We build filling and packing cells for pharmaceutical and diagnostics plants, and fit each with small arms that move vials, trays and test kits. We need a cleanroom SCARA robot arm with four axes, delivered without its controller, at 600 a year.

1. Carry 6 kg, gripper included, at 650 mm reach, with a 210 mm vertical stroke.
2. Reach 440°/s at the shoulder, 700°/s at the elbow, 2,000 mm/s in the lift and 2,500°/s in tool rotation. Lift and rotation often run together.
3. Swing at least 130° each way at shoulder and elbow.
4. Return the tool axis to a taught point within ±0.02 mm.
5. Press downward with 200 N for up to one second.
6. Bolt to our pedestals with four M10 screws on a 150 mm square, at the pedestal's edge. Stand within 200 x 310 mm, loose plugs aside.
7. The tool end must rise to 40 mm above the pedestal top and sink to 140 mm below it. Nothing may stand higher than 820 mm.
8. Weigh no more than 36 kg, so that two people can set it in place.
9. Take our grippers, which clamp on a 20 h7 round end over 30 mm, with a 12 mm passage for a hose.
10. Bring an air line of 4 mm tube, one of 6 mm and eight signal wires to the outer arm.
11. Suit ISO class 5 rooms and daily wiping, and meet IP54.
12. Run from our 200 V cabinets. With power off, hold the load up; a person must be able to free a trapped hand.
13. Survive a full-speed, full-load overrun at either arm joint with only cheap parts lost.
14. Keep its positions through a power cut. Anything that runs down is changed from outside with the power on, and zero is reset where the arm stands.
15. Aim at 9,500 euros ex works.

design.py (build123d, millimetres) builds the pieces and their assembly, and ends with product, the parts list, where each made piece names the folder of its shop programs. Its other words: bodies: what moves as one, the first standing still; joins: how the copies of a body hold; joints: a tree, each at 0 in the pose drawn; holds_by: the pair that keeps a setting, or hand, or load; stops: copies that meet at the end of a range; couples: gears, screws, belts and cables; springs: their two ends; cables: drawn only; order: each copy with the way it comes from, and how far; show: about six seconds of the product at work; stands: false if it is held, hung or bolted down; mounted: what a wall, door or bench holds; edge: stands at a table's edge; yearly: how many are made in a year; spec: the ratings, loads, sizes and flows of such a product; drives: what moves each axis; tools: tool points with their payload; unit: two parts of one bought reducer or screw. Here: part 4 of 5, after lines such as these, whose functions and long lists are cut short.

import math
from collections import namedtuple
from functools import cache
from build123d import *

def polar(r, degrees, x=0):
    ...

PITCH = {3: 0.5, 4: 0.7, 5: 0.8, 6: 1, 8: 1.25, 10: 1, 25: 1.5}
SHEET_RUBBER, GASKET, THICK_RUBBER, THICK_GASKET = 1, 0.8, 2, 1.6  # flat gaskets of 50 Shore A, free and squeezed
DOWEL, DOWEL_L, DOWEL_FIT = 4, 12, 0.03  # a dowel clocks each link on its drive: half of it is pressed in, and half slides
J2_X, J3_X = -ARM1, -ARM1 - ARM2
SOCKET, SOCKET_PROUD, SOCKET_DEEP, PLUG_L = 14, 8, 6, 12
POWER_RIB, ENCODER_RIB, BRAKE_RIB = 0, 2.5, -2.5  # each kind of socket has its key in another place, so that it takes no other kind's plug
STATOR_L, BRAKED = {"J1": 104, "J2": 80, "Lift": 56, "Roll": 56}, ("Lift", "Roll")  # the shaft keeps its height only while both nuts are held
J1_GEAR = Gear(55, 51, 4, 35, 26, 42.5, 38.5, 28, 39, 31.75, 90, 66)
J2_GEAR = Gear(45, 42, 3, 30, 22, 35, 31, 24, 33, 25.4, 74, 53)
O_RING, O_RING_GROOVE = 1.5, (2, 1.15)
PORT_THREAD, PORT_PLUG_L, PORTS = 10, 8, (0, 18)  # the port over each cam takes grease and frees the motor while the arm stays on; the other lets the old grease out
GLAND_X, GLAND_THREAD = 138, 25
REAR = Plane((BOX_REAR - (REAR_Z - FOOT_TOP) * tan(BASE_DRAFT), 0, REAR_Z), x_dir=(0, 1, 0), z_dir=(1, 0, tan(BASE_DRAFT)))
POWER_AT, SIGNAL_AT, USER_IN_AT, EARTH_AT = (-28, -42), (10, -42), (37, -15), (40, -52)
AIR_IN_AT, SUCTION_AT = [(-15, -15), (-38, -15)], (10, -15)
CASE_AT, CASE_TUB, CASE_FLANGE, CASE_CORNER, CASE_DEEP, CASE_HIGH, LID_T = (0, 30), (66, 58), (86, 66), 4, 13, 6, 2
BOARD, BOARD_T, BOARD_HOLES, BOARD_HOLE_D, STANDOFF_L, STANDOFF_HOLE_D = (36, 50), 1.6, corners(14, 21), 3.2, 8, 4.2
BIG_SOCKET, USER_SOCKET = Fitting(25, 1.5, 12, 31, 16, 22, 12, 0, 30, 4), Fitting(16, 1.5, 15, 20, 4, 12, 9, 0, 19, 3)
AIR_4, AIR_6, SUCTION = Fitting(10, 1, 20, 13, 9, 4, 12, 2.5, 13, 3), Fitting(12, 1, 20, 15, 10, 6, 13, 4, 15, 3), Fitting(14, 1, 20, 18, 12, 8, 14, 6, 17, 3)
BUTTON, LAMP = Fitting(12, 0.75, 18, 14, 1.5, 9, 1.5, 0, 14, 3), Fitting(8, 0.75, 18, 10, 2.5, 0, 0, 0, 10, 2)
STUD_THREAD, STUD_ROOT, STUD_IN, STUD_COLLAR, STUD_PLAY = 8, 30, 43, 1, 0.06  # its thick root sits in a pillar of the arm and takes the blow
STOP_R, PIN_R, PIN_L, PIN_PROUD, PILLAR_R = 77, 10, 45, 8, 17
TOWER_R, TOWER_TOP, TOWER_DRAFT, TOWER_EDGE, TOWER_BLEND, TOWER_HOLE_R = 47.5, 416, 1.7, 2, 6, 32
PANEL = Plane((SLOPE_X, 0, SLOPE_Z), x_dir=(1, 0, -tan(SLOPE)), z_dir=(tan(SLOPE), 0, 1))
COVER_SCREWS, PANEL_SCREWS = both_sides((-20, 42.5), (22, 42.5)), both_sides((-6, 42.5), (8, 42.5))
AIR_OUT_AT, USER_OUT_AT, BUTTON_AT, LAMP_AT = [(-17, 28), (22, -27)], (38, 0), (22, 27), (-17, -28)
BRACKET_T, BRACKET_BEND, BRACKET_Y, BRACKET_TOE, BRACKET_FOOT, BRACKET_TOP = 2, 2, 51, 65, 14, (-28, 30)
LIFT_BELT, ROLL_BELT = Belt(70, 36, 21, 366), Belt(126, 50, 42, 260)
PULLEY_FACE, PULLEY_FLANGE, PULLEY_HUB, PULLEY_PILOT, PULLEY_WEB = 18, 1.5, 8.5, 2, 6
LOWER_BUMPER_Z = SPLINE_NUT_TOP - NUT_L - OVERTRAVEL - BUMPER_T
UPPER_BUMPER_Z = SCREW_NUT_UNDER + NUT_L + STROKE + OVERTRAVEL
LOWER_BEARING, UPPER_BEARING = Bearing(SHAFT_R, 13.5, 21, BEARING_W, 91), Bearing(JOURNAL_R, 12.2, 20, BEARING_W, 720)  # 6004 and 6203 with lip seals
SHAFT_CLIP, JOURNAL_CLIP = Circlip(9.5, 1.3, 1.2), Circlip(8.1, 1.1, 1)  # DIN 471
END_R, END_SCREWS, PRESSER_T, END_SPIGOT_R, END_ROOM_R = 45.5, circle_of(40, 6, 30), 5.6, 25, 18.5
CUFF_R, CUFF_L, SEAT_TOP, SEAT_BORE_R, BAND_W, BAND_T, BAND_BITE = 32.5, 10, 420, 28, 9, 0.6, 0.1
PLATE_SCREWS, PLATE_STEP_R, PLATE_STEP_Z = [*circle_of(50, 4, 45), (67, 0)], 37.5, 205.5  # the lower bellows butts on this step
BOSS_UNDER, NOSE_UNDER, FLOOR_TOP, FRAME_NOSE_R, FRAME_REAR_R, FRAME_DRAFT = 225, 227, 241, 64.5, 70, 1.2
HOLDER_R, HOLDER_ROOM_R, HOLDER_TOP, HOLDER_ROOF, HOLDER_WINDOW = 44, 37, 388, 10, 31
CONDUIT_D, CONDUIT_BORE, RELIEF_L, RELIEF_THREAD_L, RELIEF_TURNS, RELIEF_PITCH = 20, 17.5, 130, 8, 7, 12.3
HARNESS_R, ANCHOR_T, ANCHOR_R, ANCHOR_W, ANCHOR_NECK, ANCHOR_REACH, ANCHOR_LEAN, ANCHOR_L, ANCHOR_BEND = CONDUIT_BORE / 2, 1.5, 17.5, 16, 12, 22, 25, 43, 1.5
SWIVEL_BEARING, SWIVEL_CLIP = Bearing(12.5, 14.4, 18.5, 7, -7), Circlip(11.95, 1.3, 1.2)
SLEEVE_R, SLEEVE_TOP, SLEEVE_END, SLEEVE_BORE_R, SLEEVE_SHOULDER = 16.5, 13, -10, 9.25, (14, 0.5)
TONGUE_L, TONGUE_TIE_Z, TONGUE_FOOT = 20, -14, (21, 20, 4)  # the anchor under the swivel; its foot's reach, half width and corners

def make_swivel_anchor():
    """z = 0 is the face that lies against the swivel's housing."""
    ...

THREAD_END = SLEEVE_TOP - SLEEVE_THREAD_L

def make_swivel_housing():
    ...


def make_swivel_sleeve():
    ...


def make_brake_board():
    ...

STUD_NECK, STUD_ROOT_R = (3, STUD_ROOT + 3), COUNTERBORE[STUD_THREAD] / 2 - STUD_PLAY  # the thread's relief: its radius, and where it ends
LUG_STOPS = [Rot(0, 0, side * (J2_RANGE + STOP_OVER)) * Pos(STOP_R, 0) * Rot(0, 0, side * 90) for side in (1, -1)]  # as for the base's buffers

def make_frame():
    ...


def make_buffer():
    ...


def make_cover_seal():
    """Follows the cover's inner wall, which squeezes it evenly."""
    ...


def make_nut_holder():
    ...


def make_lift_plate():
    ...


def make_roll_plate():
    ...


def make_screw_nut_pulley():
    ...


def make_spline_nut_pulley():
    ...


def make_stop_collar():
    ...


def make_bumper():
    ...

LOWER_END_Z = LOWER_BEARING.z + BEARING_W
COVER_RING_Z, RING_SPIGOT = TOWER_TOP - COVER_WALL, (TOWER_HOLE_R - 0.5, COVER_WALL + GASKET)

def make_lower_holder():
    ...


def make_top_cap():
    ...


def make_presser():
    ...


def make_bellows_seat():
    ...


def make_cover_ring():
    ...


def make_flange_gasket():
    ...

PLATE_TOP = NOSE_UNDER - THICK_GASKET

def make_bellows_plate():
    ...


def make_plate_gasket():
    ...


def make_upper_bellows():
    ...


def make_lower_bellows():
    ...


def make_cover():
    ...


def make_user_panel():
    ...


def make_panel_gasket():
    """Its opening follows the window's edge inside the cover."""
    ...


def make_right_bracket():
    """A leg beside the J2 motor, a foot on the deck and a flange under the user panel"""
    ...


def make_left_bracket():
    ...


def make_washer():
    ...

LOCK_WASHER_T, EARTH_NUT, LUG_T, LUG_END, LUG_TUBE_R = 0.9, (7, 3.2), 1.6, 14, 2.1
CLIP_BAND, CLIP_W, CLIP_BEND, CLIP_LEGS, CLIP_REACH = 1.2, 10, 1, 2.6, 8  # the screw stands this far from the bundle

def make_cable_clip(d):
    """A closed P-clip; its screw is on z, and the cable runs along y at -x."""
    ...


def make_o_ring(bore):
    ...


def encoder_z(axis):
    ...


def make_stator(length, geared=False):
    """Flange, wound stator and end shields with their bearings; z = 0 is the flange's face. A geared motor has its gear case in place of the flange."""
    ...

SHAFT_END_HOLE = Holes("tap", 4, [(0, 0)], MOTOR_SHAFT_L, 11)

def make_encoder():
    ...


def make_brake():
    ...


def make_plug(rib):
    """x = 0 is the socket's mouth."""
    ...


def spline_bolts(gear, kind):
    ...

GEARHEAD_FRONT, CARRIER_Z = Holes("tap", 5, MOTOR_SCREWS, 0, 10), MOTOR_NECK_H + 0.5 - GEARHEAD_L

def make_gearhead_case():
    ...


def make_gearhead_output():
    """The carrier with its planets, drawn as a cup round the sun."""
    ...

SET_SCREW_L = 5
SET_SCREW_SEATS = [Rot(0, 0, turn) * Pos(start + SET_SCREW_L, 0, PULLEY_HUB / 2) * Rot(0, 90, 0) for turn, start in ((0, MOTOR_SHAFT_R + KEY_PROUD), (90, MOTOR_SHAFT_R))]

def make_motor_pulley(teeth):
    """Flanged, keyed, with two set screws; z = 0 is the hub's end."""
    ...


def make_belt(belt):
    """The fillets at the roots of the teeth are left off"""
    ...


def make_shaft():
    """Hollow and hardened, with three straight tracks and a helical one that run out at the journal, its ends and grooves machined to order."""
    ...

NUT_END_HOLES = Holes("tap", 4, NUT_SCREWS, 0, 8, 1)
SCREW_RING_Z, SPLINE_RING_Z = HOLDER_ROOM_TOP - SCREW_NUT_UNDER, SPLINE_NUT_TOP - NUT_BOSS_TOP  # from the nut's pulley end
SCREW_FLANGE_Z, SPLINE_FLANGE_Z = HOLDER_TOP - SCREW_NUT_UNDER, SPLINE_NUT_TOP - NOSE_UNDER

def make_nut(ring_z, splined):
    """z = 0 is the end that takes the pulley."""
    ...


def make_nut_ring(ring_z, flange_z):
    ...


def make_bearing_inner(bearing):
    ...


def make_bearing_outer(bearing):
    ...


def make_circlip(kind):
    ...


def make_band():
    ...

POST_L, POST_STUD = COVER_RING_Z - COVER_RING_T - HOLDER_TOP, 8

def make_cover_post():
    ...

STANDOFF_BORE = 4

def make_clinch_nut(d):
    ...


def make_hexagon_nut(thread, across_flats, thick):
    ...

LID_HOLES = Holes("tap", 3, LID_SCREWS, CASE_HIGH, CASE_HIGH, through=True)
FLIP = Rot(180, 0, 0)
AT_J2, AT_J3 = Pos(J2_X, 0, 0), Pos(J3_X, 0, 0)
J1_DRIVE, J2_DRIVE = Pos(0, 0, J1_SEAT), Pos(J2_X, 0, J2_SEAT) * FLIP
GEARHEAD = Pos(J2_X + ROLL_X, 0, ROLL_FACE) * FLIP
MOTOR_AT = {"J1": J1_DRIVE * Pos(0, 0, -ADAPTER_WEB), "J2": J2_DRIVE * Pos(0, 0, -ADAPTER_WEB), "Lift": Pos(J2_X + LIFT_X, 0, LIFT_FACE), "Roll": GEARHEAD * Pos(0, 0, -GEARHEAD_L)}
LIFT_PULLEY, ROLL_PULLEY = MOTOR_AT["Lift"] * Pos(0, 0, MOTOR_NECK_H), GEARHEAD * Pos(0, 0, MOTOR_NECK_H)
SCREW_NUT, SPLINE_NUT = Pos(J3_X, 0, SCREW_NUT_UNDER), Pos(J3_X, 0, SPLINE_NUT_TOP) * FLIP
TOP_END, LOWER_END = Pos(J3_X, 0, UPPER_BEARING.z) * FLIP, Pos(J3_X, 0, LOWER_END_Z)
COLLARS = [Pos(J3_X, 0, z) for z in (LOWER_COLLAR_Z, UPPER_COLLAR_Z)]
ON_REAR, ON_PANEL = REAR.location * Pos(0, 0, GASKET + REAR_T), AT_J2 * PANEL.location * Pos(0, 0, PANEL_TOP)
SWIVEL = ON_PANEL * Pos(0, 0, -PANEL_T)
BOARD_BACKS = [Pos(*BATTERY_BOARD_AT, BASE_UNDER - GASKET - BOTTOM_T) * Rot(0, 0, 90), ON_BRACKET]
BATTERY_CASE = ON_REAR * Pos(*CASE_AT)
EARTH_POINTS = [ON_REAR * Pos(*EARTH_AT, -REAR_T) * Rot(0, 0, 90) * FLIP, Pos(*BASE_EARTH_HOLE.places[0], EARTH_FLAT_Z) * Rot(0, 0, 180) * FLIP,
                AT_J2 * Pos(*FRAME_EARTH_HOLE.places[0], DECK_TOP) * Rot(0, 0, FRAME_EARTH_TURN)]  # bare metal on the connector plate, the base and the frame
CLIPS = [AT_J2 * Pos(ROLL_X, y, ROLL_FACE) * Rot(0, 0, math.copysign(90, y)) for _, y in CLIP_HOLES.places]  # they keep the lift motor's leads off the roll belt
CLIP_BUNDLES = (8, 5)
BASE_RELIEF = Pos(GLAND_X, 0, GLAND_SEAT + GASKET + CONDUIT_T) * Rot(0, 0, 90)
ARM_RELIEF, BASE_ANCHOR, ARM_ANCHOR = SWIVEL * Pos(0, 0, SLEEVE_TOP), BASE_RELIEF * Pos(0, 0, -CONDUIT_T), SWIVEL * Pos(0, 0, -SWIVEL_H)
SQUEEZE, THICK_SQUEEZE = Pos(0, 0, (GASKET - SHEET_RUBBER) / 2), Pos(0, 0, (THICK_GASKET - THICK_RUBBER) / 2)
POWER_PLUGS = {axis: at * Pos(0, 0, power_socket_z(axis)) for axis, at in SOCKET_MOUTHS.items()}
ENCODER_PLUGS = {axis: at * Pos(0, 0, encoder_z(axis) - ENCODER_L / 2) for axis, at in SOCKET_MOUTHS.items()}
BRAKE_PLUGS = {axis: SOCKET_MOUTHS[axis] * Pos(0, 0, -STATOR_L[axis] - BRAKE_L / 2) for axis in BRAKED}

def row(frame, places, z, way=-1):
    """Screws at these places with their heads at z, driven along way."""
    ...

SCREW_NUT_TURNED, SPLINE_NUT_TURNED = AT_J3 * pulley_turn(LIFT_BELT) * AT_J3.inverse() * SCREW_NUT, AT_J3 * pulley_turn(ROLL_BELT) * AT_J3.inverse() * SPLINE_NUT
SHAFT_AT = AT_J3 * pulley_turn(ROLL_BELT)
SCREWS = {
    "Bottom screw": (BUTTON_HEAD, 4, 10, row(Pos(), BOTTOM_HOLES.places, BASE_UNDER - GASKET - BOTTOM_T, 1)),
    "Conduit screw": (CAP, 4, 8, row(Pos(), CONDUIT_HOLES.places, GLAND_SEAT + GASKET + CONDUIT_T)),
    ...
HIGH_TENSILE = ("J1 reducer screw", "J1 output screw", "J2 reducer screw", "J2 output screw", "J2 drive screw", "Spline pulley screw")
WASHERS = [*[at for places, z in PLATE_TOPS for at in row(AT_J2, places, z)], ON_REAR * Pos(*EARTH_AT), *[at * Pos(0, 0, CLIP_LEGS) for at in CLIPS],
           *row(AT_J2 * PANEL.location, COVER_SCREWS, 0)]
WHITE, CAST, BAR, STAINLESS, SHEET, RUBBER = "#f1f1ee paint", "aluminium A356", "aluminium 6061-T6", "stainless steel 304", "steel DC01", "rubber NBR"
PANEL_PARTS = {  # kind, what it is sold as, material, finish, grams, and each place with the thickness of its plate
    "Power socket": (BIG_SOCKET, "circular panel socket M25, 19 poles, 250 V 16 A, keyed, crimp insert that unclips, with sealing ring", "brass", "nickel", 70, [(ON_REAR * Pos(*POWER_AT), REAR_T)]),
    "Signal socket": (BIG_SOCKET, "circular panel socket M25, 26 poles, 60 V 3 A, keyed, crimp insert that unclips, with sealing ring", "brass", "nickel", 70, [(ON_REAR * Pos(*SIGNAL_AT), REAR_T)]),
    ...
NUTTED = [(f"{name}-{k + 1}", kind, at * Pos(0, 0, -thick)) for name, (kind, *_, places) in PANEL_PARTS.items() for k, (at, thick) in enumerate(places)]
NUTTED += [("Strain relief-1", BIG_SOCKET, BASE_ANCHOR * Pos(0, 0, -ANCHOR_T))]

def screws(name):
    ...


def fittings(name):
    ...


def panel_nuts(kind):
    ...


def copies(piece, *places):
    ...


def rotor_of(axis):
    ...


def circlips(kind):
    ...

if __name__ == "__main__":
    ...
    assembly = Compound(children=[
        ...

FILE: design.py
        J2_DRIVE * Pos(0, 0, O_RING_GROOVE[1] / 2) * make_o_ring(J2_GEAR.seat_ring),  # J2 seat O-ring-1
        J2_DRIVE * Pos(0, 0, J2_GEAR.top - O_RING_GROOVE[1] / 2) * make_o_ring(J2_GEAR.spline_ring),  # J2 output O-ring-1
        AT_J2 * make_frame(),  # Frame-1
        *copies(make_buffer(), *[Pos(J2_X, 0, BOSS_UNDER) * at for at in LUG_STOPS]),  # Buffer
        SPLINE_NUT * make_nut_ring(SPLINE_RING_Z, SPLINE_FLANGE_Z),  # Spline nut bearing-1
        SPLINE_NUT_TURNED * make_nut(SPLINE_RING_Z, splined=True),  # Spline nut-1
        SPLINE_NUT_TURNED * Pos(0, 0, PULLEY_PILOT) * FLIP * make_spline_nut_pulley(),  # Spline nut pulley-1
        AT_J3 * make_nut_holder(),  # Nut holder-1
        SCREW_NUT * make_nut_ring(SCREW_RING_Z, SCREW_FLANGE_Z),  # Screw nut bearing-1
        SCREW_NUT_TURNED * make_nut(SCREW_RING_Z, splined=False),  # Screw nut-1
        SCREW_NUT_TURNED * Pos(0, 0, PULLEY_PILOT) * FLIP * make_screw_nut_pulley(),  # Screw nut pulley-1
        MOTOR_AT["Lift"] * make_lift_plate(),  # Lift plate-1
        MOTOR_AT["Lift"] * make_stator(STATOR_L["Lift"]),  # Lift stator-1
        MOTOR_AT["Lift"] * rotor_of("Lift"),  # Lift rotor-1
        MOTOR_AT["Lift"] * Pos(0, 0, -STATOR_L["Lift"]) * make_brake(),  # Lift brake-1
        MOTOR_AT["Lift"] * Pos(0, 0, encoder_z("Lift")) * make_encoder(),  # Lift encoder-1
        LIFT_PULLEY * make_motor_pulley(LIFT_BELT.motor_teeth),  # Lift pulley-1
        Pos(J3_X, 0, LIFT_BELT.z) * make_belt(LIFT_BELT),  # Lift belt-1
        GEARHEAD * make_roll_plate(),  # Roll plate-1
        GEARHEAD * make_gearhead_case(),  # Gearhead case-1
        GEARHEAD * make_gearhead_output(),  # Gearhead output-1
        MOTOR_AT["Roll"] * make_stator(STATOR_L["Roll"], geared=True),  # Roll stator-1
        MOTOR_AT["Roll"] * rotor_of("Roll"),  # Roll rotor-1
        MOTOR_AT["Roll"] * Pos(0, 0, -STATOR_L["Roll"]) * make_brake(),  # Roll brake-1
        MOTOR_AT["Roll"] * Pos(0, 0, encoder_z("Roll")) * make_encoder(),  # Roll encoder-1
        ROLL_PULLEY * make_motor_pulley(ROLL_BELT.motor_teeth),  # Roll pulley-1
        Pos(J3_X, 0, ROLL_BELT.z) * make_belt(ROLL_BELT),  # Roll belt-1
        CLIPS[0] * make_cable_clip(CLIP_BUNDLES[0]),  # Large clip-1
        CLIPS[1] * make_cable_clip(CLIP_BUNDLES[1]),  # Small clip-1
        *copies(make_plug(POWER_RIB), *POWER_PLUGS.values()),  # Plug
        *copies(make_plug(ENCODER_RIB), *ENCODER_PLUGS.values()),  # Encoder plug
        *copies(make_plug(BRAKE_RIB), *BRAKE_PLUGS.values()),  # Brake plug
        SHAFT_AT * make_shaft(),  # Shaft-1
        *copies(make_stop_collar(), *COLLARS),  # Stop collar
        *copies(make_bumper(), Pos(J3_X, 0, LOWER_BUMPER_Z), Pos(J3_X, 0, UPPER_BUMPER_Z)),  # Bumper
        *circlips(SHAFT_CLIP),  # Circlip
        *circlips(JOURNAL_CLIP),  # Top circlip
        Pos(J3_X, 0, LOWER_BEARING.z) * make_bearing_inner(LOWER_BEARING),  # End bearing inner ring-1
        Pos(J3_X, 0, LOWER_BEARING.z) * make_bearing_outer(LOWER_BEARING),  # End bearing outer ring-1
        Pos(J3_X, 0, UPPER_BEARING.z) * make_bearing_inner(UPPER_BEARING),  # Top bearing inner ring-1
        Pos(J3_X, 0, UPPER_BEARING.z) * make_bearing_outer(UPPER_BEARING),  # Top bearing outer ring-1
        LOWER_END * make_lower_holder(),  # Lower holder-1
        TOP_END * make_top_cap(),  # Top cap-1
        *copies(make_presser(), LOWER_END, TOP_END),  # Presser
        *copies(make_flange_gasket(), *[end * Pos(0, 0, -PRESSER_T - GASKET) * SQUEEZE for end in (LOWER_END, TOP_END)], Pos(J3_X, 0, TOWER_TOP) * SQUEEZE),  # Flange gasket
        LOWER_END * make_lower_bellows(),  # Lower bellows-1
        Pos(J3_X, 0, SEAT_TOP) * make_upper_bellows(),  # Upper bellows-1
        *copies(make_band(), *[Pos(J3_X, 0, z) * Rot(0, 0, -30) for z in (LOWER_END_Z, PLATE_STEP_Z - BAND_W, SEAT_TOP, UPPER_BEARING.z - BAND_W)]),  # Band clamp
        AT_J3 * make_bellows_plate(),  # Bellows plate-1
        Pos(J3_X, 0, PLATE_TOP) * THICK_SQUEEZE * make_plate_gasket(),  # Plate gasket-1
        Pos(J3_X, 0, SEAT_TOP) * make_bellows_seat(),  # Bellows seat-1
        *copies(make_cover_post(), *[Pos(J3_X + x, y, HOLDER_TOP) * Rot(0, 0, math.degrees(math.atan2(y, x))) for x, y in END_SCREWS]),  # Cover post
        Pos(J3_X, 0, COVER_RING_Z) * make_cover_ring(),  # Cover ring-1
        Pos(J2_X, 0, FLOOR_TOP) * make_cover_seal(),  # Cover seal-1
        AT_J2 * make_cover(),  # Cover-1
        AT_J2 * make_right_bracket(),  # Right bracket-1
        AT_J2 * make_left_bracket(),  # Left bracket-1
        BOARD_BACKS[1] * Pos(0, 0, STANDOFF_L) * make_brake_board(),  # Brake board-1
        *copies(make_clinch_nut(4), *row(SWIVEL, COVER_SCREWS, -BRACKET_T, 1)),  # Clinch nut
        *copies(make_clinch_nut(3), *row(SWIVEL, PANEL_SCREWS, -BRACKET_T, 1)),  # Bracket nut
        ON_PANEL * THICK_SQUEEZE * make_panel_gasket(),  # Panel gasket-1
        SWIVEL * make_user_panel(),  # User panel-1
        SWIVEL * make_swivel_housing(),  # Swivel housing-1
        SWIVEL * make_swivel_sleeve(),  # Swivel sleeve-1
        SWIVEL * Pos(0, 0, SWIVEL_BEARING.z) * make_bearing_inner(SWIVEL_BEARING),  # Swivel bearing inner ring-1
        SWIVEL * Pos(0, 0, SWIVEL_BEARING.z) * make_bearing_outer(SWIVEL_BEARING),  # Swivel bearing outer ring-1
        SWIVEL * Pos(0, 0, SWIVEL_BEARING.z - SWIVEL_CLIP.t) * make_circlip(SWIVEL_CLIP),  # Swivel circlip-1
        ARM_ANCHOR * make_swivel_anchor(),  # Swivel anchor-1
        *fittings("Power socket"),  # Power socket
        *fittings("Signal socket"),  # Signal socket
        *fittings("User socket"),  # User socket
        *fittings("Air coupling 4"),  # Air coupling 4
        *fittings("Air coupling 6"),  # Air coupling 6
        *fittings("Suction port"),  # Suction port
        *fittings("Brake button"),  # Brake button
        *fittings("Lamp"),  # Lamp
        *panel_nuts(LAMP),  # Panel nut M8x0.75
        *panel_nuts(AIR_4),  # Panel nut M10x1
        *panel_nuts(BUTTON),  # Panel nut M12x0.75
        *panel_nuts(AIR_6),  # Panel nut M12x1
        *panel_nuts(SUCTION),  # Panel nut M14x1
        *panel_nuts(USER_SOCKET),  # Panel nut M16x1.5
        *panel_nuts(BIG_SOCKET),  # Panel nut M25x1.5
        *copies(make_washer(), *WASHERS),  # Washer
        *screws("Bottom screw"),  # Bottom screw
        *screws("Conduit screw"),  # Conduit screw
        *screws("Connector plate screw"),  # Connector plate screw
        *screws("Earth screw"),  # Earth screw
        *screws("Battery case screw"),  # Battery case screw
        *screws("Battery lid screw"),  # Battery lid screw
        *screws("Battery board screw"),  # Battery board screw
        *screws("J1 drive screw"),  # J1 drive screw
        *screws("J1 motor screw"),  # J1 motor screw
        *screws("J1 reducer screw"),  # J1 reducer screw
        *screws("J1 output screw"),  # J1 output screw
        *screws("Cam screw"),  # Cam screw
        *screws("Shoulder cap screw"),  # Shoulder cap screw
        *screws("Elbow cap screw"),  # Elbow cap screw
        *screws("J2 output screw"),  # J2 output screw
        *screws("J2 reducer screw"),  # J2 reducer screw
        *screws("J2 motor screw"),  # J2 motor screw
        *screws("J2 drive screw"),  # J2 drive screw
        *screws("Spline nut screw"),  # Spline nut screw
        *screws("Screw nut screw"),  # Screw nut screw
        *screws("Spline pulley screw"),  # Spline pulley screw
        *screws("Screw pulley screw"),  # Screw pulley screw
        *screws("Nut holder screw"),  # Nut holder screw
        *screws("Motor plate screw"),  # Motor plate screw
        *screws("Lift motor screw"),  # Lift motor screw
        *screws("Gearhead screw"),  # Gearhead screw
        *screws("Clip screw"),  # Clip screw
        *screws("Set screw"),  # Set screw
        *screws("Collar screw"),  # Collar screw
        *screws("Bellows plate screw"),  # Bellows plate screw
        *screws("Seat screw"),  # Seat screw
        *screws("Top cap screw"),  # Top cap screw
        *screws("Lower holder screw"),  # Lower holder screw
        *screws("Bracket screw"),  # Bracket screw
        *screws("Brake board screw"),  # Brake board screw
        *screws("Panel screw"),  # Panel screw
        *screws("Swivel screw"),  # Swivel screw
        *screws("Anchor screw"),  # Anchor screw
        *screws("Cover screw"),  # Cover screw
    ])


# ======== The product


def each(*names):
    """All copies of these screws."""
    return [f"{name}-{k + 1}" for name in names for k in range(len(SCREWS[name][-1]))]


def some(name, *numbers):
    return [f"{name}-{k}" for k in numbers]


def one(*names):
    return [f"{name}-1" for name in names]


def xyz(frame, *point):
    return [round(v, 2) for v in (frame * Pos(*point)).position]


def thread(d, start, end, male=False, pitch=None):
    return {"male": male, "d": d, "pitch": pitch or PITCH[d], "from": list(start), "to": list(end)}


def threads(*sets):
    return [thread(h.size, (x, y, h.z), (x, y, h.z + h.way * h.depth)) for h in sets for x, y in h.places]


def made(name, material, finish, **more):
    return {name: {"folder": name.lower().replace(" ", "_"), "material": material, "finish": finish, **more}}


def bought(name, sold_as, material, finish, grams, **more):
    return {name: {"bought": sold_as, "material": material, "finish": finish, "grams": grams, **more}}


def nut_name(kind):
    return f"Panel nut M{kind.thread}x{kind.pitch}"


def nut_piece(kind):
    grams = round(0.0085 * make_hexagon_nut(kind.thread, kind.nut, kind.nut_t).volume, 1)
    return bought(nut_name(kind), f"panel nut M{kind.thread}x{kind.pitch}", "brass", "nickel", grams, threads=[thread(kind.thread, (0, 0, 0), (0, 0, kind.nut_t), pitch=kind.pitch)])


def motor_pieces(axis, sold_as, stator_grams, rotor_grams):
    return {**bought(f"{axis} stator", sold_as, "steel", "black paint", stator_grams), **bought(f"{axis} encoder", sold_as, "PBT", "#b3201c plastic", 90),
            **bought(f"{axis} rotor", sold_as, "steel", "bright steel", rotor_grams, **({} if axis == "Roll" else {"threads": threads(SHAFT_END_HOLE)})),
            **(bought(f"{axis} brake", sold_as, "steel", "dark grey paint", 450) if axis in BRAKED else {})}


def reducer_pieces(axis, gear, sold_as, grams):
    names = ["wave generator", "flexspline", "circular spline", "bearing outer ring", "bearing inner ring"]
    pieces = {f"{axis} {name}": {"bought": sold_as, "material": "alloy steel", "finish": "ground steel", "grams": g} for name, g in zip(names, grams)}
    pieces[f"{axis} bearing inner ring"]["threads"] = threads(spline_bolts(gear, "tap"))
    return {**pieces, f"{axis} seat O-ring": {"bought": f"ORING {gear.seat_ring}x{O_RING}"}, f"{axis} output O-ring": {"bought": f"ORING {gear.spline_ring}x{O_RING}"}}


LIFT_MOTOR = "AC servo motor 200 V 200 W, 60 flange, 0.64 N m, 6000 rpm, absolute encoder, spring-applied brake 24 V 7 W 1.27 N m"
ROLL_MOTOR = f"{LIFT_MOTOR}, with built-on planetary gearbox 10 to 1, 15 N m, backlash 3 arc minutes"
SCREW_SPLINE, BELLOWS = "ball screw spline 20 x 40, hollow, two nuts in flanged bearings", "round bellows, polyurethane 0.5 mm, 65 cuffs, 74 outside, 24 folds, 76 to 330 long"
SET_SCREW_THREADS = [thread(4, xyz(seat, 0, 0, 0), xyz(seat, 0, 0, -SET_SCREW_L)) for seat in SET_SCREW_SEATS]
PIECES = {
    **made("Base", CAST, WHITE), **made("First arm", CAST, WHITE), **made("Frame", CAST, WHITE), **made("Cover", "ABS", WHITE),
    **made("Shoulder cap", "aluminium 5052-H32", WHITE), **made("Elbow cap", BAR, WHITE),
    **made("Stop stud", "alloy steel 42CrMo4", "#d9d9d6 paint", threads=[thread(STUD_THREAD, (0, 0, STUD_NECK[1]), (0, 0, STUD_IN), True)]),
    **made("Bottom plate", SHEET, WHITE), **made("Connector plate", SHEET, "#3c3c3e paint"), **made("Conduit plate", STAINLESS, "#6f6d68 steel"), **made("User panel", STAINLESS, "stainless steel"),
    **made("Right bracket", SHEET, "zinc steel"), **made("Left bracket", SHEET, "zinc steel"), **made("Lift plate", "mild steel S235", "zinc steel"), **made("Roll plate", "mild steel S235", "zinc steel"),
    **{k: v for name in ("Bottom gasket", "Conduit gasket", "Connector gasket", "Panel gasket", "Flange gasket", "Plate gasket", "Shoulder gasket", "Elbow gasket", "Bumper") for k, v in made(name, RUBBER, "black rubber").items()},
    **made("Cover seal", "foam", "dark grey foam"),
    **{k: v for name in ("J1 adapter", "J2 adapter", "Nut holder", "Screw nut pulley", "Spline nut pulley", "Bellows plate", "Bellows seat", "Cover ring", "Presser", "Lower holder", "Top cap") for k, v in made(name, BAR, "aluminium").items()},
    **made("Cam washer", "mild steel S235", "zinc steel"), **made("Stop collar", "steel C45", "blackened steel"), **made("Harness anchor", SHEET, "zinc steel"),
    **made("Battery board", "FR4", "green"), **made("Brake board", "FR4", "green"),
    **made("Base buffer", "aluminium 1050-H14", WHITE), **made("Buffer", "aluminium 1050-H14", WHITE),
    **made("Swivel housing", BAR, "aluminium"), **made("Swivel anchor", SHEET, "zinc steel"),
    **made("Swivel sleeve", "acetal (POM)", "black plastic", threads=[thread(GLAND_THREAD, (0, 0, SLEEVE_TOP), (0, 0, THREAD_END))]),
    **motor_pieces("J1", "AC servo motor 200 V 600 W, 60 flange, 1.91 N m, 6000 rpm, absolute encoder", 1250, 420),
    **motor_pieces("J2", "AC servo motor 200 V 400 W, 60 flange, 1.27 N m, 6000 rpm, absolute encoder", 900, 320),
    **motor_pieces("Lift", LIFT_MOTOR, 600, 220), **motor_pieces("Roll", ROLL_MOTOR, 560, 190),
    **reducer_pieces("J1", J1_GEAR, "strain wave reducer, hat unit 25 with crossed roller bearing, 50 to 1, 51 N m", (230, 110, 170, 560, 380)),
    **reducer_pieces("J2", J2_GEAR, "strain wave reducer, hat unit 20 with crossed roller bearing, 50 to 1, 33 N m", (140, 70, 110, 320, 230)),
    **bought("J1 lip seal", "shaft seal 110 x 130 x 8, FKM", "rubber FKM", "brown rubber", 55), **bought("J2 lip seal", "shaft seal 90 x 105 x 6, FKM", "rubber FKM", "brown rubber", 28),
    **bought("Input seal", "shaft seal 28 x 52 x 7, FKM", "rubber FKM", "brown rubber", 14),
    **bought("Gearhead case", ROLL_MOTOR, "steel", "dark grey paint", 480, threads=threads(GEARHEAD_FRONT)), **bought("Gearhead output", ROLL_MOTOR, "steel", "bright steel", 230),
    **bought("Shaft", SCREW_SPLINE, "hardened steel", "#a39a72 steel", 770),
    **bought("Upper bellows", f"{BELLOWS}, fitted open", "TPU", "#c6c8c9 plastic", 48, flexible=True), **bought("Lower bellows", f"{BELLOWS}, fitted folded", "TPU", "#c9c8c3 plastic", 48, flexible=True),
    **{k: v for name in ("Screw nut", "Spline nut") for k, v in {**bought(name, SCREW_SPLINE, "bearing steel", "ground steel", 340, threads=threads(NUT_END_HOLES)),
                                                                   **bought(f"{name} bearing", SCREW_SPLINE, "bearing steel", "ground steel", 290)}.items()},
    **bought("Lift pulley", "timing pulley HTD 5M, 21 teeth, 15 mm belt, bore 14, keyway", "aluminium 6061", "aluminium", 46, threads=SET_SCREW_THREADS),
    **bought("Roll pulley", "timing pulley HTD 5M, 42 teeth, 15 mm belt, bore 14, keyway", "aluminium 6061", "aluminium", 190, threads=SET_SCREW_THREADS),
    **bought("Lift belt", "timing belt HTD 5M, 15 wide, endless, 350 long, 70 teeth", "rubber", "black rubber", 18, flexible=True),
    **bought("Roll belt", "timing belt HTD 5M, 15 wide, endless, 630 long, 126 teeth", "rubber", "black rubber", 32, flexible=True),
    "End bearing inner ring": {"bought": "BEARING 6004"}, "End bearing outer ring": {"bought": "BEARING 6004"},
    "Top bearing inner ring": {"bought": "BEARING 6203"}, "Top bearing outer ring": {"bought": "BEARING 6203"},
    "Swivel bearing inner ring": {"bought": "BEARING 6805"}, "Swivel bearing outer ring": {"bought": "BEARING 6805"},
    **bought("Swivel circlip", "shaft circlip DIN 471 25 x 1.2, groove 23.9 x 1.3", "spring steel", "black steel", 1.9, flexible=True),
    **bought("Top circlip", "shaft circlip DIN 471 17 x 1, groove 16.2 x 1.1", "spring steel", "black steel", 0.8, flexible=True),
    **bought("Circlip", "shaft circlip DIN 471 20 x 1.2, groove 19 x 1.3", "spring steel", "black steel", 1.3, flexible=True),
    **bought("Band clamp", "stepless ear clamp 68 x 9, stainless", STAINLESS, "#8b8a88 steel", 8, flexible=True),
    **bought("Cover post", "hexagon standoff M4 x 20, male and female", "steel", "zinc steel", 6.5, threads=[thread(4, (0, 0, 0), (0, 0, -POST_STUD), True), thread(4, (0, 0, POST_L), (0, 0, POST_L - 10))]),
    **bought("Strain relief", "conduit gland M25x1.5 for 20 mm hose, with sealing ring and spiral bend protection", "PA6", "black plastic", 55, threads=[thread(GLAND_THREAD, (0, 0, 0), (0, 0, -RELIEF_THREAD_L), True)]),
    **bought("Plug", "keyed angle plug for a servo motor's power socket, 4 poles, 250 V 15 A", "PA6", "black plastic", 8),
    **bought("Encoder plug", "keyed angle plug for a servo motor's encoder socket, 9 poles, screened, 50 V 1 A", "PA6", "black plastic", 8),
    **bought("Brake plug", "keyed angle plug for a servo motor's brake socket, 2 poles, 50 V 3 A", "PA6", "black plastic", 8),
    **bought("Battery case", "panel battery holder 4 x AA, with spring contacts, sealing ring and leads", "PC-ABS", "black plastic", 50, threads=threads(LID_HOLES)), "Cell": {"bought": "CELL AA"},
    **bought("Battery lid", "lid with gasket for that panel holder", "PC-ABS", "black plastic", 13), **bought("Cable tie", "cable tie 3.6 x 140, nylon, 180 N", "PA6", "black plastic", 0.5, flexible=True),
    **bought("Standoff", f"blind clinch standoff M3x{STANDOFF_L} for a {STANDOFF_HOLE_D} hole", "steel", "zinc steel", 0.7, threads=[thread(3, (0, 0, STANDOFF_L), (0, 0, STANDOFF_L - STANDOFF_BORE))]),
    **bought("Dowel", f"hardened dowel pin {DOWEL} m6 x {DOWEL_L}, steel, ISO 8734", "hardened steel", "ground steel", 1.2),
    **bought("Stop pin", f"hardened dowel pin {2 * PIN_R} m6 x {PIN_L}, martensitic stainless steel, ISO 8734", "stainless steel 420", "ground steel", 108),
    **bought("Port plug", "taper screw plug DIN906 M10x1, steel, hexagon socket 5", "steel", "zinc steel", 3.9, threads=[thread(PORT_THREAD, (0, 0, 0), (0, 0, -PORT_PLUG_L), True)]),
    **bought("Earth lug", "bare ring terminal 2.5 mm2, M4", "copper", "tin", 1.2), **bought("Lock washer", "spring lock washer M4, DIN 127 B, 4.1 x 7.6 x 0.9", "spring steel", "zinc steel", 0.2),
    **{k: v for name, d, grams in zip(("Large clip", "Small clip"), CLIP_BUNDLES, (0.75, 0.55))
       for k, v in bought(name, f"nylon P-clip {d} mm, 10 wide, M4, black", "PA6", "black plastic", grams, flexible=True).items()},
    "Washer": {"bought": "ISO7089 M4"}, "Earth nut": {"bought": "ISO4032 M4"}, "Clinch nut": {"bought": "CLINCH M4"}, "Case nut": {"bought": "CLINCH M3"}, "Bracket nut": {"bought": "CLINCH M3"},
    **{k: v for name, (kind, *sold, _) in PANEL_PARTS.items()
       for k, v in {**bought(name, *sold, threads=[thread(kind.thread, (0, 0, 0), (0, 0, -kind.length), True, kind.pitch)]), **nut_piece(kind)}.items()},

    **{name: {"bought": f"{standard} M{d}x{length}" + " 12.9" * (name in HIGH_TENSILE), "finish": "blackened steel" if name in HIGH_TENSILE else "stainless steel"}
       for name, (standard, d, length, _) in SCREWS.items()},
}

NUT_OF = {part: f"{nut_name(kind)}-{sum(other is kind for _, other, _ in NUTTED[:k + 1])}" for k, (part, kind, _) in enumerate(NUTTED)}
REAR_PARTS = one("Power socket", "Signal socket", "User socket", "Air coupling 4", "Air coupling 6", "Suction port")
PANEL_FITTINGS = [part for part in NUT_OF if part not in REAR_PARTS + one("Strain relief")]
BODIES = {
    "base": one("Base"),
    "J1 rotor": one("J1 rotor", "J1 wave generator", "Cam washer", "Cam screw"),
    "first arm": one("First arm", "J1 bearing inner ring", "J1 circular spline", "J1 output O-ring", "J1 lip seal", "J2 lip seal", "Shoulder cap", "Elbow cap", "Stop stud", "Stop pin", "J2 bearing inner ring",
                     "J2 circular spline", "J2 output O-ring", "Shoulder gasket", "Elbow gasket") + some("Port plug", 1, 2, 3, 4) + some("Dowel", 2, 3)
    + each("J1 output screw", "J2 output screw", "Shoulder cap screw", "Elbow cap screw"),
    "second arm": one("Frame", "J2 adapter", "J2 stator", "J2 encoder", "J2 flexspline", "J2 bearing outer ring", "J2 seat O-ring", "Spline nut bearing", "Nut holder", "Screw nut bearing",
                      "Lift plate", "Lift stator", "Lift brake", "Lift encoder", "Lift belt", "Roll plate", "Gearhead case", "Roll stator", "Roll brake", "Roll encoder", "Roll belt", "Bellows plate", "Plate gasket",
                      "Bellows seat", "Cover ring", "Upper bellows", "Lower bellows", "Cover seal", "Cover", "Right bracket", "Left bracket", "Brake board", "Panel gasket", "User panel", "Large clip", "Small clip",
                      "Swivel housing", "Swivel bearing outer ring", "Swivel anchor")
    + some("Plug", 2, 3, 4) + some("Encoder plug", 2, 3, 4) + some("Brake plug", 1, 2)
    + some("Washer", *range(1, 9), *range(10, 16)) + some("Standoff", 5, 6, 7, 8) + some("Cover post", *range(1, 7)) + some("Band clamp", 2, 3) + some("Flange gasket", 3)
    + some("Buffer", 1, 2) + ["Dowel-4", "Input seal-2", "Cable tie-2"] + some("Bracket nut", 1, 2, 3, 4)
    + some("Clinch nut", 1, 2, 3, 4) + ["Earth lug-3", "Lock washer-3", "Earth screw-3"] + PANEL_FITTINGS + [NUT_OF[part] for part in PANEL_FITTINGS]
    + each("J2 reducer screw", "J2 motor screw", "J2 drive screw", "Spline nut screw", "Screw nut screw", "Nut holder screw", "Motor plate screw", "Lift motor screw", "Gearhead screw",
           "Bellows plate screw", "Seat screw", "Bracket screw", "Brake board screw", "Panel screw", "Swivel screw", "Anchor screw", "Cover screw", "Clip screw"),
    "swivel": one("Swivel sleeve", "Swivel bearing inner ring", "Swivel circlip") + some("Strain relief", 2),
    "J2 rotor": one("J2 rotor", "J2 wave generator") + some("Cam washer", 2) + some("Cam screw", 2),
    "bellows ends": one("Lower holder", "Top cap", "End bearing outer ring", "Top bearing outer ring") + some("Presser", 1, 2) + some("Flange gasket", 1, 2) + some("Band clamp", 1, 4) + each("Top cap screw", "Lower holder screw"),
    "shaft": one("Shaft", "End bearing inner ring", "Top bearing inner ring") + some("Stop collar", 1, 2) + some("Bumper", 1, 2) + some("Circlip", 1, 2, 3, 4) + some("Top circlip", 1, 2) + each("Collar screw"),
    "screw nut": one("Screw nut", "Screw nut pulley") + each("Screw pulley screw"),
    "lift rotor": one("Lift rotor", "Lift pulley") + some("Set screw", 1, 2),
    "spline nut": one("Spline nut", "Spline nut pulley") + each("Spline pulley screw"),
    "roll pulley": one("Gearhead output", "Roll pulley") + some("Set screw", 3, 4),
    "roll rotor": one("Roll rotor"),
}


def hinge(name, on, moves, x, z, swing=None):
    return {"name": name, "type": "hinge", "on": on, "moves": moves, "at": [x, 0, z], "axis": [0, 0, 1], **({"range": [-swing, swing]} if swing else {})}


def put(way, travel, *names):
    """One step of assembly; names are copies, or lists of them."""
    return {"put": [n for name in names for n in ([name] if isinstance(name, str) else name)], **({"from": list(way), "travel": travel} if way else {})}


def first(*names):
    return put(None, 0, *names)


def group(name, *steps):
    return {"group": name, "steps": list(steps)}


ABOVE, BELOW, BEHIND, LEFT, RIGHT = (0, 0, 1), (0, 0, -1), (1, 0, 0), (0, -1, 0), (0, 1, 0)
OFF_REAR, IN_REAR, OFF_PANEL, IN_PANEL = tuple(REAR.z_dir), tuple(-REAR.z_dir), tuple(PANEL.z_dir), tuple(-PANEL.z_dir)


def motor(axis):
    return one(f"{axis} stator", f"{axis} rotor", f"{axis} encoder", *[f"{axis} brake"] * (axis in BRAKED))


def joint_drive(axis, k, gear_side, motor_side):
    """Motor, adapter and reducer, built on the bench. The oval cam goes in last, turning, from the flexspline's toothed end."""
    return group(f"{axis} drive", first(f"{axis} adapter-1"), put(gear_side, 20, f"Input seal-{k}"), put(motor_side, 50, motor(axis)), put(motor_side, 120, each(f"{axis} motor screw")),
                 put(gear_side, 50, f"{axis} seat O-ring-1"), put(gear_side, 50, one(*[f"{axis} {part}" for part in ("flexspline", "bearing outer ring", "bearing inner ring", "circular spline")])),
                 put(gear_side, 60, each(f"{axis} reducer screw")), put(gear_side, 60, f"{axis} wave generator-1"), put(gear_side, 40, f"Cam washer-{k}"), put(gear_side, 50, f"Cam screw-{k}"),
                 put(gear_side, 10, f"{axis} output O-ring-1"))


def one_by_one(way, travel, *names):
    return [put(way, travel, name) for name in names]


def earth_point(k, way):
    return one_by_one(way, 15, f"Earth lug-{k}", f"Lock washer-{k}", f"Earth screw-{k}" if k > 1 else "Earth nut-1")


def bearing(name):
    return one(f"{name} bearing inner ring", f"{name} bearing outer ring")


def tied(k):
    return {"put": [f"Cable tie-{k}"], "in_place": "tied"}


# The shaft goes in with its spline nut on it; the screw nut is run on over the journal, off the sleeve on which it is delivered
# The harness is made up on the bench, through swivel, hose and both glands, before it gets its plugs. It goes on with the user panel and is plugged in with the arm open;
# the cover is then threaded over its free end, and the sleeve is turned on to the arm's gland. For service the cover slides up the conduit, and every plug stays in
ORDER = [
    first("Base-1"), put(ABOVE, 20, some("Base buffer", 1, 2)),
    joint_drive("J1", 1, ABOVE, BELOW), put(ABOVE, 15, "Dowel-1"), put(ABOVE, 150, "@J1 drive"), put(ABOVE, 60, each("J1 drive screw")), put(BEHIND, 140, one("Plug", "Encoder plug")),
    group("first arm", first("First arm-1"), put(BELOW, 70, "Dowel-2"), put(ABOVE, 50, "Dowel-3"), put(BELOW, 40, "J1 lip seal-1"), put(ABOVE, 30, "J2 lip seal-1"), put(BELOW, 50, "Stop stud-1"),
          put(ABOVE, 45, "Stop pin-1")), put(ABOVE, 70, "@first arm"),
    put(ABOVE, 50, each("J1 output screw")), put(ABOVE, 20, some("Port plug", 1, 2)), *one_by_one(ABOVE, 10, "Shoulder gasket-1", "Shoulder cap-1"), put(ABOVE, 15, each("Shoulder cap screw")),
    group("second arm", first("Frame-1"), put(BELOW, 15, some("Buffer", 1, 2)), put(BELOW, 25, "Dowel-4"), joint_drive("J2", 2, BELOW, ABOVE), put(BELOW, 130, "@J2 drive"), put(ABOVE, 110, each("J2 drive screw"))),
    put(ABOVE, 60, "@second arm"), put(BELOW, 40, each("J2 output screw")), put(BELOW, 15, some("Port plug", 3, 4)), *one_by_one(BELOW, 15, "Elbow gasket-1", "Elbow cap-1"), put(BELOW, 20, each("Elbow cap screw")),
    put(BELOW, 540, one("Shaft", "Spline nut", "Spline nut bearing")), put(BELOW, 30, each("Spline nut screw")), *one_by_one(BELOW, 170, "Bumper-1", "Stop collar-1", "Circlip-3"),
    put(ABOVE, 500, "Spline nut pulley-1"), put(ABOVE, 100, each("Spline pulley screw")),
    group("roll unit", first(one("Gearhead case", "Gearhead output"), motor("Roll")), put(BELOW, 40, "Roll plate-1"),
          put(BELOW, 40, each("Gearhead screw")), put(BELOW, 40, "Roll pulley-1"), put(BEHIND, 40, "Set screw-3"), put(LEFT, 60, "Set screw-4")),
    put(ABOVE, 110, "@roll unit"), {"put": ["Roll belt-1"], "in_place": "wound"}, put(ABOVE, 140, some("Washer", 5, 6, 7, 8)), put(ABOVE, 140, some("Motor plate screw", 5, 6, 7, 8)),
    group("lift unit", first(motor("Lift")), put(ABOVE, 40, "Lift plate-1"), put(BELOW, 110, each("Lift motor screw")), put(ABOVE, 40, "Lift pulley-1"), put(BEHIND, 40, "Set screw-1"),
          put(RIGHT, 60, "Set screw-2")),
    put(ABOVE, 180, "@lift unit"),
    group("screw nut", first("Nut holder-1"), put(ABOVE, 30, one("Screw nut", "Screw nut bearing")), put(ABOVE, 50, each("Screw nut screw")), put(BELOW, 80, "Screw nut pulley-1"),
          put(BELOW, 80, each("Screw pulley screw"))),
    put(ABOVE, 440, "@screw nut"), {"put": ["Lift belt-1"], "in_place": "wound"}, put(ABOVE, 120, each("Nut holder screw")),
    put(ABOVE, 50, some("Washer", 1, 2, 3, 4)), put(ABOVE, 60, some("Motor plate screw", 1, 2, 3, 4)), put(ABOVE, 50, some("Cover post", *range(1, 7))),
    *one_by_one(ABOVE, 120, "Bumper-2", "Stop collar-2", "Circlip-4"), put(RIGHT, 40, each("Collar screw")), put(ABOVE, 340, "Cover ring-1"),
    group("right bracket", first("Right bracket-1"), put(IN_PANEL, 8, some("Clinch nut", 1, 3), some("Bracket nut", 1, 3)), put(RIGHT, 15, some("Standoff", 5, 6, 7, 8)), put(LEFT, 20, "Brake board-1"),
          put(LEFT, 20, each("Brake board screw"))),
    group("left bracket", first("Left bracket-1"), put(IN_PANEL, 8, some("Clinch nut", 2, 4), some("Bracket nut", 2, 4))), put(RIGHT, 50, "@right bracket"), put(LEFT, 50, "@left bracket"), put(ABOVE, 180, each("Bracket screw")),
    put(ABOVE, 520, "Cover seal-1"),
    group("swivel", first("Swivel sleeve-1"), *one_by_one(IN_PANEL, 20, bearing("Swivel"), "Swivel circlip-1", "Swivel housing-1")),
    group("user panel", first("User panel-1"), put(IN_PANEL, 25, "@swivel"), put(OFF_PANEL, 25, each("Swivel screw")), put(OFF_PANEL, 25, PANEL_FITTINGS), put(IN_PANEL, 25, [NUT_OF[part] for part in PANEL_FITTINGS]),
          put(IN_PANEL, 20, "Swivel anchor-1"), put(IN_PANEL, 30, each("Anchor screw")), tied(2)),
    put(OFF_PANEL, 60, "@user panel"), put(OFF_PANEL, 25, each("Panel screw")),
    put(BEHIND, 40, "Plug-2", "Encoder plug-2"), put(BEHIND, 10, "Plug-4", "Encoder plug-4", "Brake plug-2"), put(BEHIND, 10, "Plug-3", "Encoder plug-3", "Brake plug-1"), *earth_point(3, ABOVE),
    put(ABOVE, 140, one("Large clip", "Small clip")), put(ABOVE, 140, some("Washer", 10, 11)), put(ABOVE, 140, each("Clip screw")),
    put(OFF_PANEL, 20, "Panel gasket-1"), put(ABOVE, 520, "Cover-1"), *one_by_one(ABOVE, 330, "Flange gasket-3", "Bellows seat-1"), put(ABOVE, 30, each("Seat screw")),
    put(OFF_PANEL, 10, some("Washer", 12, 13, 14, 15)), put(OFF_PANEL, 25, each("Cover screw")), put(OFF_PANEL, 25, "Strain relief-2"),
    put(ABOVE, 330, "Upper bellows-1"), {"put": some("Band clamp", 3, 4), "in_place": "wound"},
    *one_by_one(ABOVE, 40, "Presser-2", "Top circlip-1", bearing("Top"), "Top circlip-2", "Flange gasket-2", "Top cap-1"), put(ABOVE, 20, each("Top cap screw")),
    *one_by_one(BELOW, 190, "Plate gasket-1", "Bellows plate-1"), put(BELOW, 40, each("Bellows plate screw")), put(BELOW, 170, "Lower bellows-1"), {"put": some("Band clamp", 1, 2), "in_place": "wound"},
    *one_by_one(BELOW, 70, "Presser-1", "Circlip-2", bearing("End"), "Circlip-1", "Flange gasket-1", "Lower holder-1"), put(BELOW, 25, each("Lower holder screw")),
    group("conduit plate", first("Conduit plate-1"), put(BELOW, 20, "Harness anchor-1"), put(LEFT, 45, NUT_OF["Strain relief-1"]), put(ABOVE, 25, "Strain relief-1"), tied(1)),
    put(ABOVE, 20, "Conduit gasket-1"), put(ABOVE, 60, "@conduit plate"), put(ABOVE, 20, each("Conduit screw")),
    group("connector plate", first("Connector plate-1"), put(IN_REAR, 15, some("Case nut", 1, 2, 3, 4)), put(OFF_REAR, 25, REAR_PARTS), put(IN_REAR, 25, [NUT_OF[part] for part in REAR_PARTS]),
          put(OFF_REAR, 10, "Washer-9"), put(OFF_REAR, 20, "Earth screw-1"), *earth_point(1, IN_REAR), put(OFF_REAR, 25, "Battery case-1"), put(OFF_REAR, 20, each("Battery case screw"))),
    put(OFF_REAR, 15, "Connector gasket-1"), put(OFF_REAR, 30, "@connector plate"), put(OFF_REAR, 20, each("Connector plate screw")),
    group("bottom plate", first("Bottom plate-1"), put(BELOW, 15, some("Standoff", 1, 2, 3, 4)), put(ABOVE, 20, "Battery board-1"), put(ABOVE, 20, each("Battery board screw"))),
    *earth_point(2, BELOW), put(BELOW, 15, "Bottom gasket-1"), put(BELOW, 35, "@bottom plate"), put(BELOW, 20, each("Bottom screw")),
    put(OFF_REAR, 25, some("Cell", 1, 2, 3, 4)), put(OFF_REAR, 10, "Battery lid-1"), put(OFF_REAR, 15, each("Battery lid screw")),
]


def lead(d, finish, body, *points):
    """A lead within one link; each point is a place and the way that the lead runs there."""
    return {"d": d, "finish": finish, "through": [[body, list(place), list(way)] for place, way in points]}


def behind(at, kind, du=0, dv=0):
    """The inner end of a part of the connector plate."""
    return xyz(ON_REAR, at[0] + du, at[1] + dv, -kind.length), IN_REAR


def under(at, kind):
    return xyz(ON_PANEL, *at, -kind.length), OFF_PANEL


def plug_end(plug):
    return xyz(plug, PLUG_L, 0, 0), (-1, 0, 0)


def plug_side(plug, side):
    return xyz(plug, PLUG_L / 2, side * SOCKET / 2, 0), (0, -side, 0)


def base_end(place):
    """Where a lead passes the tie on the base's anchor, and then the gland's inner mouth."""
    return [(xyz(BASE_ANCHOR, *place, -ANCHOR_L), ABOVE), (xyz(BASE_RELIEF, *place, -RELIEF_THREAD_L), ABOVE)]


def arm_end(place):
    """Where a lead leaves the arm's gland, and then the tie on the swivel's anchor."""
    return [(xyz(ARM_RELIEF, *place, -RELIEF_THREAD_L), IN_PANEL), (xyz(ARM_ANCHOR, *place, -TONGUE_L), IN_PANEL)]


def in_arm(x, y, z, *way):
    return (J2_X + x, y, z), way


def on_board(k, x, y, way):
    return xyz(BOARD_BACKS[k], x, y, STANDOFF_L + BOARD_T + 7), way


def lug_end(k, way=1):
    at = EARTH_POINTS[k - 1]
    return xyz(at, LUG_END, 0, LUG_TUBE_R), [round(way * v, 3) for v in at.x_axis.direction]


def in_clip(k, off=0):
    """Where a lead runs through a clip, toward the nose."""
    r = CLIP_BUNDLES[k] / 2
    return xyz(CLIPS[k], off - r - CLIP_REACH, 0, r + CLIP_BAND), (-1, 0, 0)


POWER_LEAD, SIGNAL_LEAD, THIN_LEAD, AIR_TUBE, EARTH_LEAD = "orange rubber", "green rubber", "grey rubber", "blue plastic", "#9bb820 rubber"
# Supply rails, all but the 6 V from the controller in its own cabinet, whose two-channel stop circuit cuts motor power and opens the relay of the brake output:
#   motor power, 3 x 200 V from four servo amplifiers, at the power socket: J1 14 A peak (1.5 mm2), J2 9 A, lift and roll 6 A each (0.5 mm2), one lead a motor
#   24 V, 0.75 A, at the power socket: the brake output and the release button feed the lift and roll brakes (0.3 A each) through the brake board, which also feeds the lamp
#   5 V, 0.6 A, at the signal socket: four absolute encoders, one shielded lead each, to the amplifiers' serial inputs
#   6 V, 0.2 mA, from four AA cells: through the battery board to the signal socket's backup pin, which every encoder lead carries
#   earth, 2.5 mm2: from the power socket to a lug each on the connector plate, the base and, through the conduit, the frame
# A stop leaves the release button its 24 V, so that the shaft can be lifted off a trapped hand.
# The harness: slim robot leads for 360 degrees of twist a metre, in a ring round the 6 mm air tube; J1 and J2 together give them 220 at most over the metre between the ties.
# Motor leads are 4 x 0.5 mm2 and encoder leads are screened. Each has a diameter, a finish, its way in the base and its way in the arm
HARNESS = [
    (4.5, POWER_LEAD, [behind(POWER_AT, BIG_SOCKET, 6, 6), ((118, 2, 85), (0.3, 0.6, 0.7))],  # J2 motor
     [in_arm(0, 7, 351, 0.4, 0.6, -0.9), in_arm(65, 16, 345, 0.6, -0.7, -0.3), in_arm(69, -1, 317, -0.4, 0, -1), plug_end(POWER_PLUGS["J2"])]),
    (3.3, EARTH_LEAD, [behind(POWER_AT, BIG_SOCKET, 9, 0), ((131, -1, 96), (-0.3, 0.4, 0.9))],  # the frame's earth
     [in_arm(7, 20, 344, 0.9, 0.7, -0.2), in_arm(44, 32, 319, 0.1, -0.1, -0.9), in_arm(60, 34, 253, -0.8, -0.3, -0.7), lug_end(3, -1)]),
    (4, AIR_TUBE, [behind(AIR_IN_AT[0], AIR_4), ((127, -3, 104), (-0.2, 0.4, 0.9))],  # small air tube
     [in_arm(-29, 27, 344, -0.4, 0.9, 0.2), in_arm(-31, 43, 362, 0.2, 0.1, 1), under(AIR_OUT_AT[0], AIR_4)]),
    (3, THIN_LEAD, [behind(POWER_AT, BIG_SOCKET, -9, 0), ((121, -23, 82), (-0.5, 0.4, 0.8))],  # 24 V and brake output
     [in_arm(-14, -4, 345, 0.6, -0.6, -0.5), in_arm(12, -8, 347, 0.7, 0.4, 0.6), on_board(1, -7, 14, RIGHT)]),
    (4.5, POWER_LEAD, [behind(POWER_AT, BIG_SOCKET, -6, 6), ((133, -13, 106), (0, 0.4, 0.9))],  # lift motor
     [in_arm(-40, 18, 350, -0.6, 0.4, -0.7), in_arm(-68, 31, 321, -0.7, 0.3, -0.7), in_clip(0, 1.4), in_arm(-135, 30, 297, -0.8, -0.6, 0.1), plug_side(POWER_PLUGS["Lift"], 1)]),
    (4.5, POWER_LEAD, [behind(POWER_AT, BIG_SOCKET, 0, 8), ((139, -23, 70), (-0.4, 0.4, 0.9))],  # roll motor
     [in_arm(-37, 0, 362, -1, 0, -0.2), plug_end(POWER_PLUGS["Roll"])]),
    (4, SIGNAL_LEAD, [behind(SIGNAL_AT, BIG_SOCKET, -6, 6), ((135, 3, 84), (0.2, -0.2, 1))],  # roll encoder
     [in_arm(-26, -28, 359, -0.1, -1, 0.1), in_arm(-23, -47, 383, 0.1, 0.1, 1), plug_end(ENCODER_PLUGS["Roll"])]),
    (4, SIGNAL_LEAD, [behind(SIGNAL_AT, BIG_SOCKET, 0, 8), ((138, 8, 79), (0, -0.2, 1))],  # lift encoder
     [in_arm(-33, -18, 346, -0.7, -0.2, -0.5), in_arm(-61, -28, 318, -0.7, -0.3, -0.6), in_clip(1), in_arm(-134, -31, 289, -0.8, 0.2, -0.6), in_arm(-145, -27, 267, -0.4, 0.2, -0.9), plug_side(ENCODER_PLUGS["Lift"], -1)]),
    (4.5, THIN_LEAD, [behind(USER_IN_AT, USER_SOCKET), ((131, 14, 91), (0.1, -0.8, 0.6))],  # user signals
     [in_arm(-24, -27, 336, 0.3, -1, -0.5), in_arm(-1, -46, 337, 0.8, -0.1, 0.5), under(USER_OUT_AT, USER_SOCKET)]),
    (4, SIGNAL_LEAD, [behind(SIGNAL_AT, BIG_SOCKET, 6, 6), ((136, 15, 81), (-0.1, 0, 1))],  # J2 encoder
     [in_arm(2, -12, 347, 0.6, -0.7, -0.6), in_arm(64, -19, 352, 0.6, 0.6, -0.5), in_arm(67, -7, 338, -0.4, 0.6, -0.8), plug_end(ENCODER_PLUGS["J2"])]),
    (6, AIR_TUBE, [behind(AIR_IN_AT[1], AIR_6), ((127, -27, 86), (-0.4, 0.6, 0.6)), ((127, -12, 101), (0.4, 0.6, 0.6))],  # large air tube
     [in_arm(-59, -18, 340, -0.3, -0.8, -0.5), in_arm(-49, -46, 328, 0.8, -0.6, -0.1), under(AIR_OUT_AT[1], AIR_6)]),
]
RING_SHARES = [math.asin(d / (CONDUIT_BORE - d)) for d, *_ in HARNESS[:-1]]
HARNESS_PLACES = [*[polar(HARNESS_R - d / 2, 360 * (sum(RING_SHARES[:k]) + RING_SHARES[k] / 2) / sum(RING_SHARES)) for k, (d, *_) in enumerate(HARNESS[:-1])], (0, 0)]
# The conduit is a smooth polyurethane hose of 17.5 bore. The harness takes 158 of its 240 mm2, and suction reaches the arm through the other 82 (50 litres a minute at 2 kPa); it is drawn solid
CABLES = [
    {"d": CONDUIT_D, "finish": "black rubber", "through": [
        ["base", xyz(BASE_RELIEF, 0, 0, -RELIEF_THREAD_L), list(ABOVE)], ["base", xyz(BASE_RELIEF, 0, 0, RELIEF_L), list(ABOVE)], ["base", [112, 0, 436], [-0.35, 0, 0.94]],
        ["first arm", [20, 0, 558], [-0.82, 0, 0.57]], ["first arm", [-100, 0, 595], [-1, 0, 0]], ["second arm", [-205, 0, 571], [-0.92, 0, -0.38]],
        ["swivel", xyz(ARM_RELIEF, 0, 0, RELIEF_L), list(IN_PANEL)], ["swivel", xyz(ARM_RELIEF, 0, 0, -RELIEF_THREAD_L), list(IN_PANEL)]]},
    *[lead(d, finish, "base", *way, *base_end(place)) for (d, finish, way, _), place in zip(HARNESS, HARNESS_PLACES)],
    *[lead(d, finish, "second arm", *arm_end(place), *way) for (d, finish, _, way), place in zip(HARNESS, HARNESS_PLACES)],
    lead(6, POWER_LEAD, "base", behind(POWER_AT, BIG_SOCKET, 0, -1), plug_end(POWER_PLUGS["J1"])),
    lead(4, SIGNAL_LEAD, "base", behind(SIGNAL_AT, BIG_SOCKET, 0, -1), plug_end(ENCODER_PLUGS["J1"])),
    lead(3.3, EARTH_LEAD, "base", lug_end(1), ((149, 23, 74), (-0.8, -0.3, 0.3)), ((123, 4, 36), (0.4, -0.6, -0.7)), (behind(POWER_AT, BIG_SOCKET, 5, -8)[0], OFF_REAR)),
    lead(3.3, EARTH_LEAD, "base", lug_end(2), ((114, -5, 17), (-0.5, -0.6, 0.6)), (behind(POWER_AT, BIG_SOCKET, -5, -8)[0], OFF_REAR)),
    lead(2.5, THIN_LEAD, "base", (xyz(BATTERY_CASE, 28, -20, -CASE_DEEP), IN_REAR), ((117, 18, 68), (-0.4, -0.2, -0.9)), on_board(0, 0, -14, BELOW)),
    lead(2.5, THIN_LEAD, "base", on_board(0, 0, 14, ABOVE), ((105, 8, 38), (1, 0.2, 0.1)), (behind(SIGNAL_AT, BIG_SOCKET, 3, -8)[0], OFF_REAR)),
    lead(2.5, THIN_LEAD, "second arm", on_board(1, -7, -12, LEFT), in_arm(-14, 21, 343, -1, -0.1, -0.1), in_arm(-51, 28, 319, -0.9, 0.2, -0.4), in_clip(0, -2.2), in_arm(-140, 26, 282, -0.7, -0.7, -0.6), plug_side(BRAKE_PLUGS["Lift"], 1)),
    lead(2.5, THIN_LEAD, "second arm", on_board(1, 0, -12, LEFT), in_arm(-5, 20, 349, -0.9, -0.3, 0.4), in_arm(-29, 11, 372, -0.7, -0.4, 0.6), plug_end(BRAKE_PLUGS["Roll"])),
    lead(2.5, THIN_LEAD, "second arm", on_board(1, 7, -12, LEFT), in_arm(14, 22, 353, 0.1, -0.2, 1), in_arm(16, 23, 362, 0.3, 0.2, 0.9), under(BUTTON_AT, BUTTON)),
    lead(2.5, THIN_LEAD, "second arm", on_board(1, 7, 14, LEFT), in_arm(5, 1, 365, -0.3, -0.9, 0), in_arm(-7, -20, 376, -0.5, -0.6, 0.7), under(LAMP_AT, LAMP)),
]

product = {
    "name": "Cleanroom SCARA robot, 6 kg, 650 mm",
    "yearly": 600,
    "pieces": PIECES,
    "bodies": BODIES,
    "joins": [["J1 lip seal-1", "First arm-1", "press"], ["J2 lip seal-1", "First arm-1", "press"], ["Cover seal-1", "Frame-1", "glue"],
              *[[f"Input seal-{k}", f"J{k} adapter-1", "press"] for k in (1, 2)], ["Stop pin-1", "First arm-1", "press"],
              *[[f"{buffer}-{k}", link, "glue"] for buffer, link in (("Base buffer", "Base-1"), ("Buffer", "Frame-1")) for k in (1, 2)],
              *[[f"Dowel-{k + 1}", link, "press"] for k, link in enumerate(one("Base", "First arm", "First arm", "Frame"))],
              ["Cable tie-1", "Harness anchor-1", "tie"], ["Cable tie-2", "Swivel anchor-1", "tie"], *[[f"Case nut-{k + 1}", "Connector plate-1", "press"] for k in range(4)],
              *[[f"Standoff-{k + 1}", ("Bottom plate-1", "Right bracket-1")[k // 4], "press"] for k in range(8)],
              *[[f"{nut}-{k + 1}", ("Right bracket-1", "Left bracket-1")[k % 2], "press"] for nut in ("Clinch nut", "Bracket nut") for k in range(4)],
              *[[f"{plug}-{k + 1}", f"{axis} {part}-1", "press"]  # each plug latches in its socket
                for plug, part, axes in (("Plug", "stator", POWER_PLUGS), ("Encoder plug", "encoder", ENCODER_PLUGS), ("Brake plug", "brake", BRAKE_PLUGS)) for k, axis in enumerate(axes)],
              *[[f"Cell-{k + 1}", "Battery case-1", "snap"] for k in range(4)],
              *[[f"Stop collar-{k}", "Shaft-1", "clamp"] for k in (1, 2)], *[[f"Bumper-{k}", f"Stop collar-{k}", "glue"] for k in (1, 2)],
              ["Band clamp-2", "Lower bellows-1", "clamp"], ["Band clamp-3", "Upper bellows-1", "clamp"]],
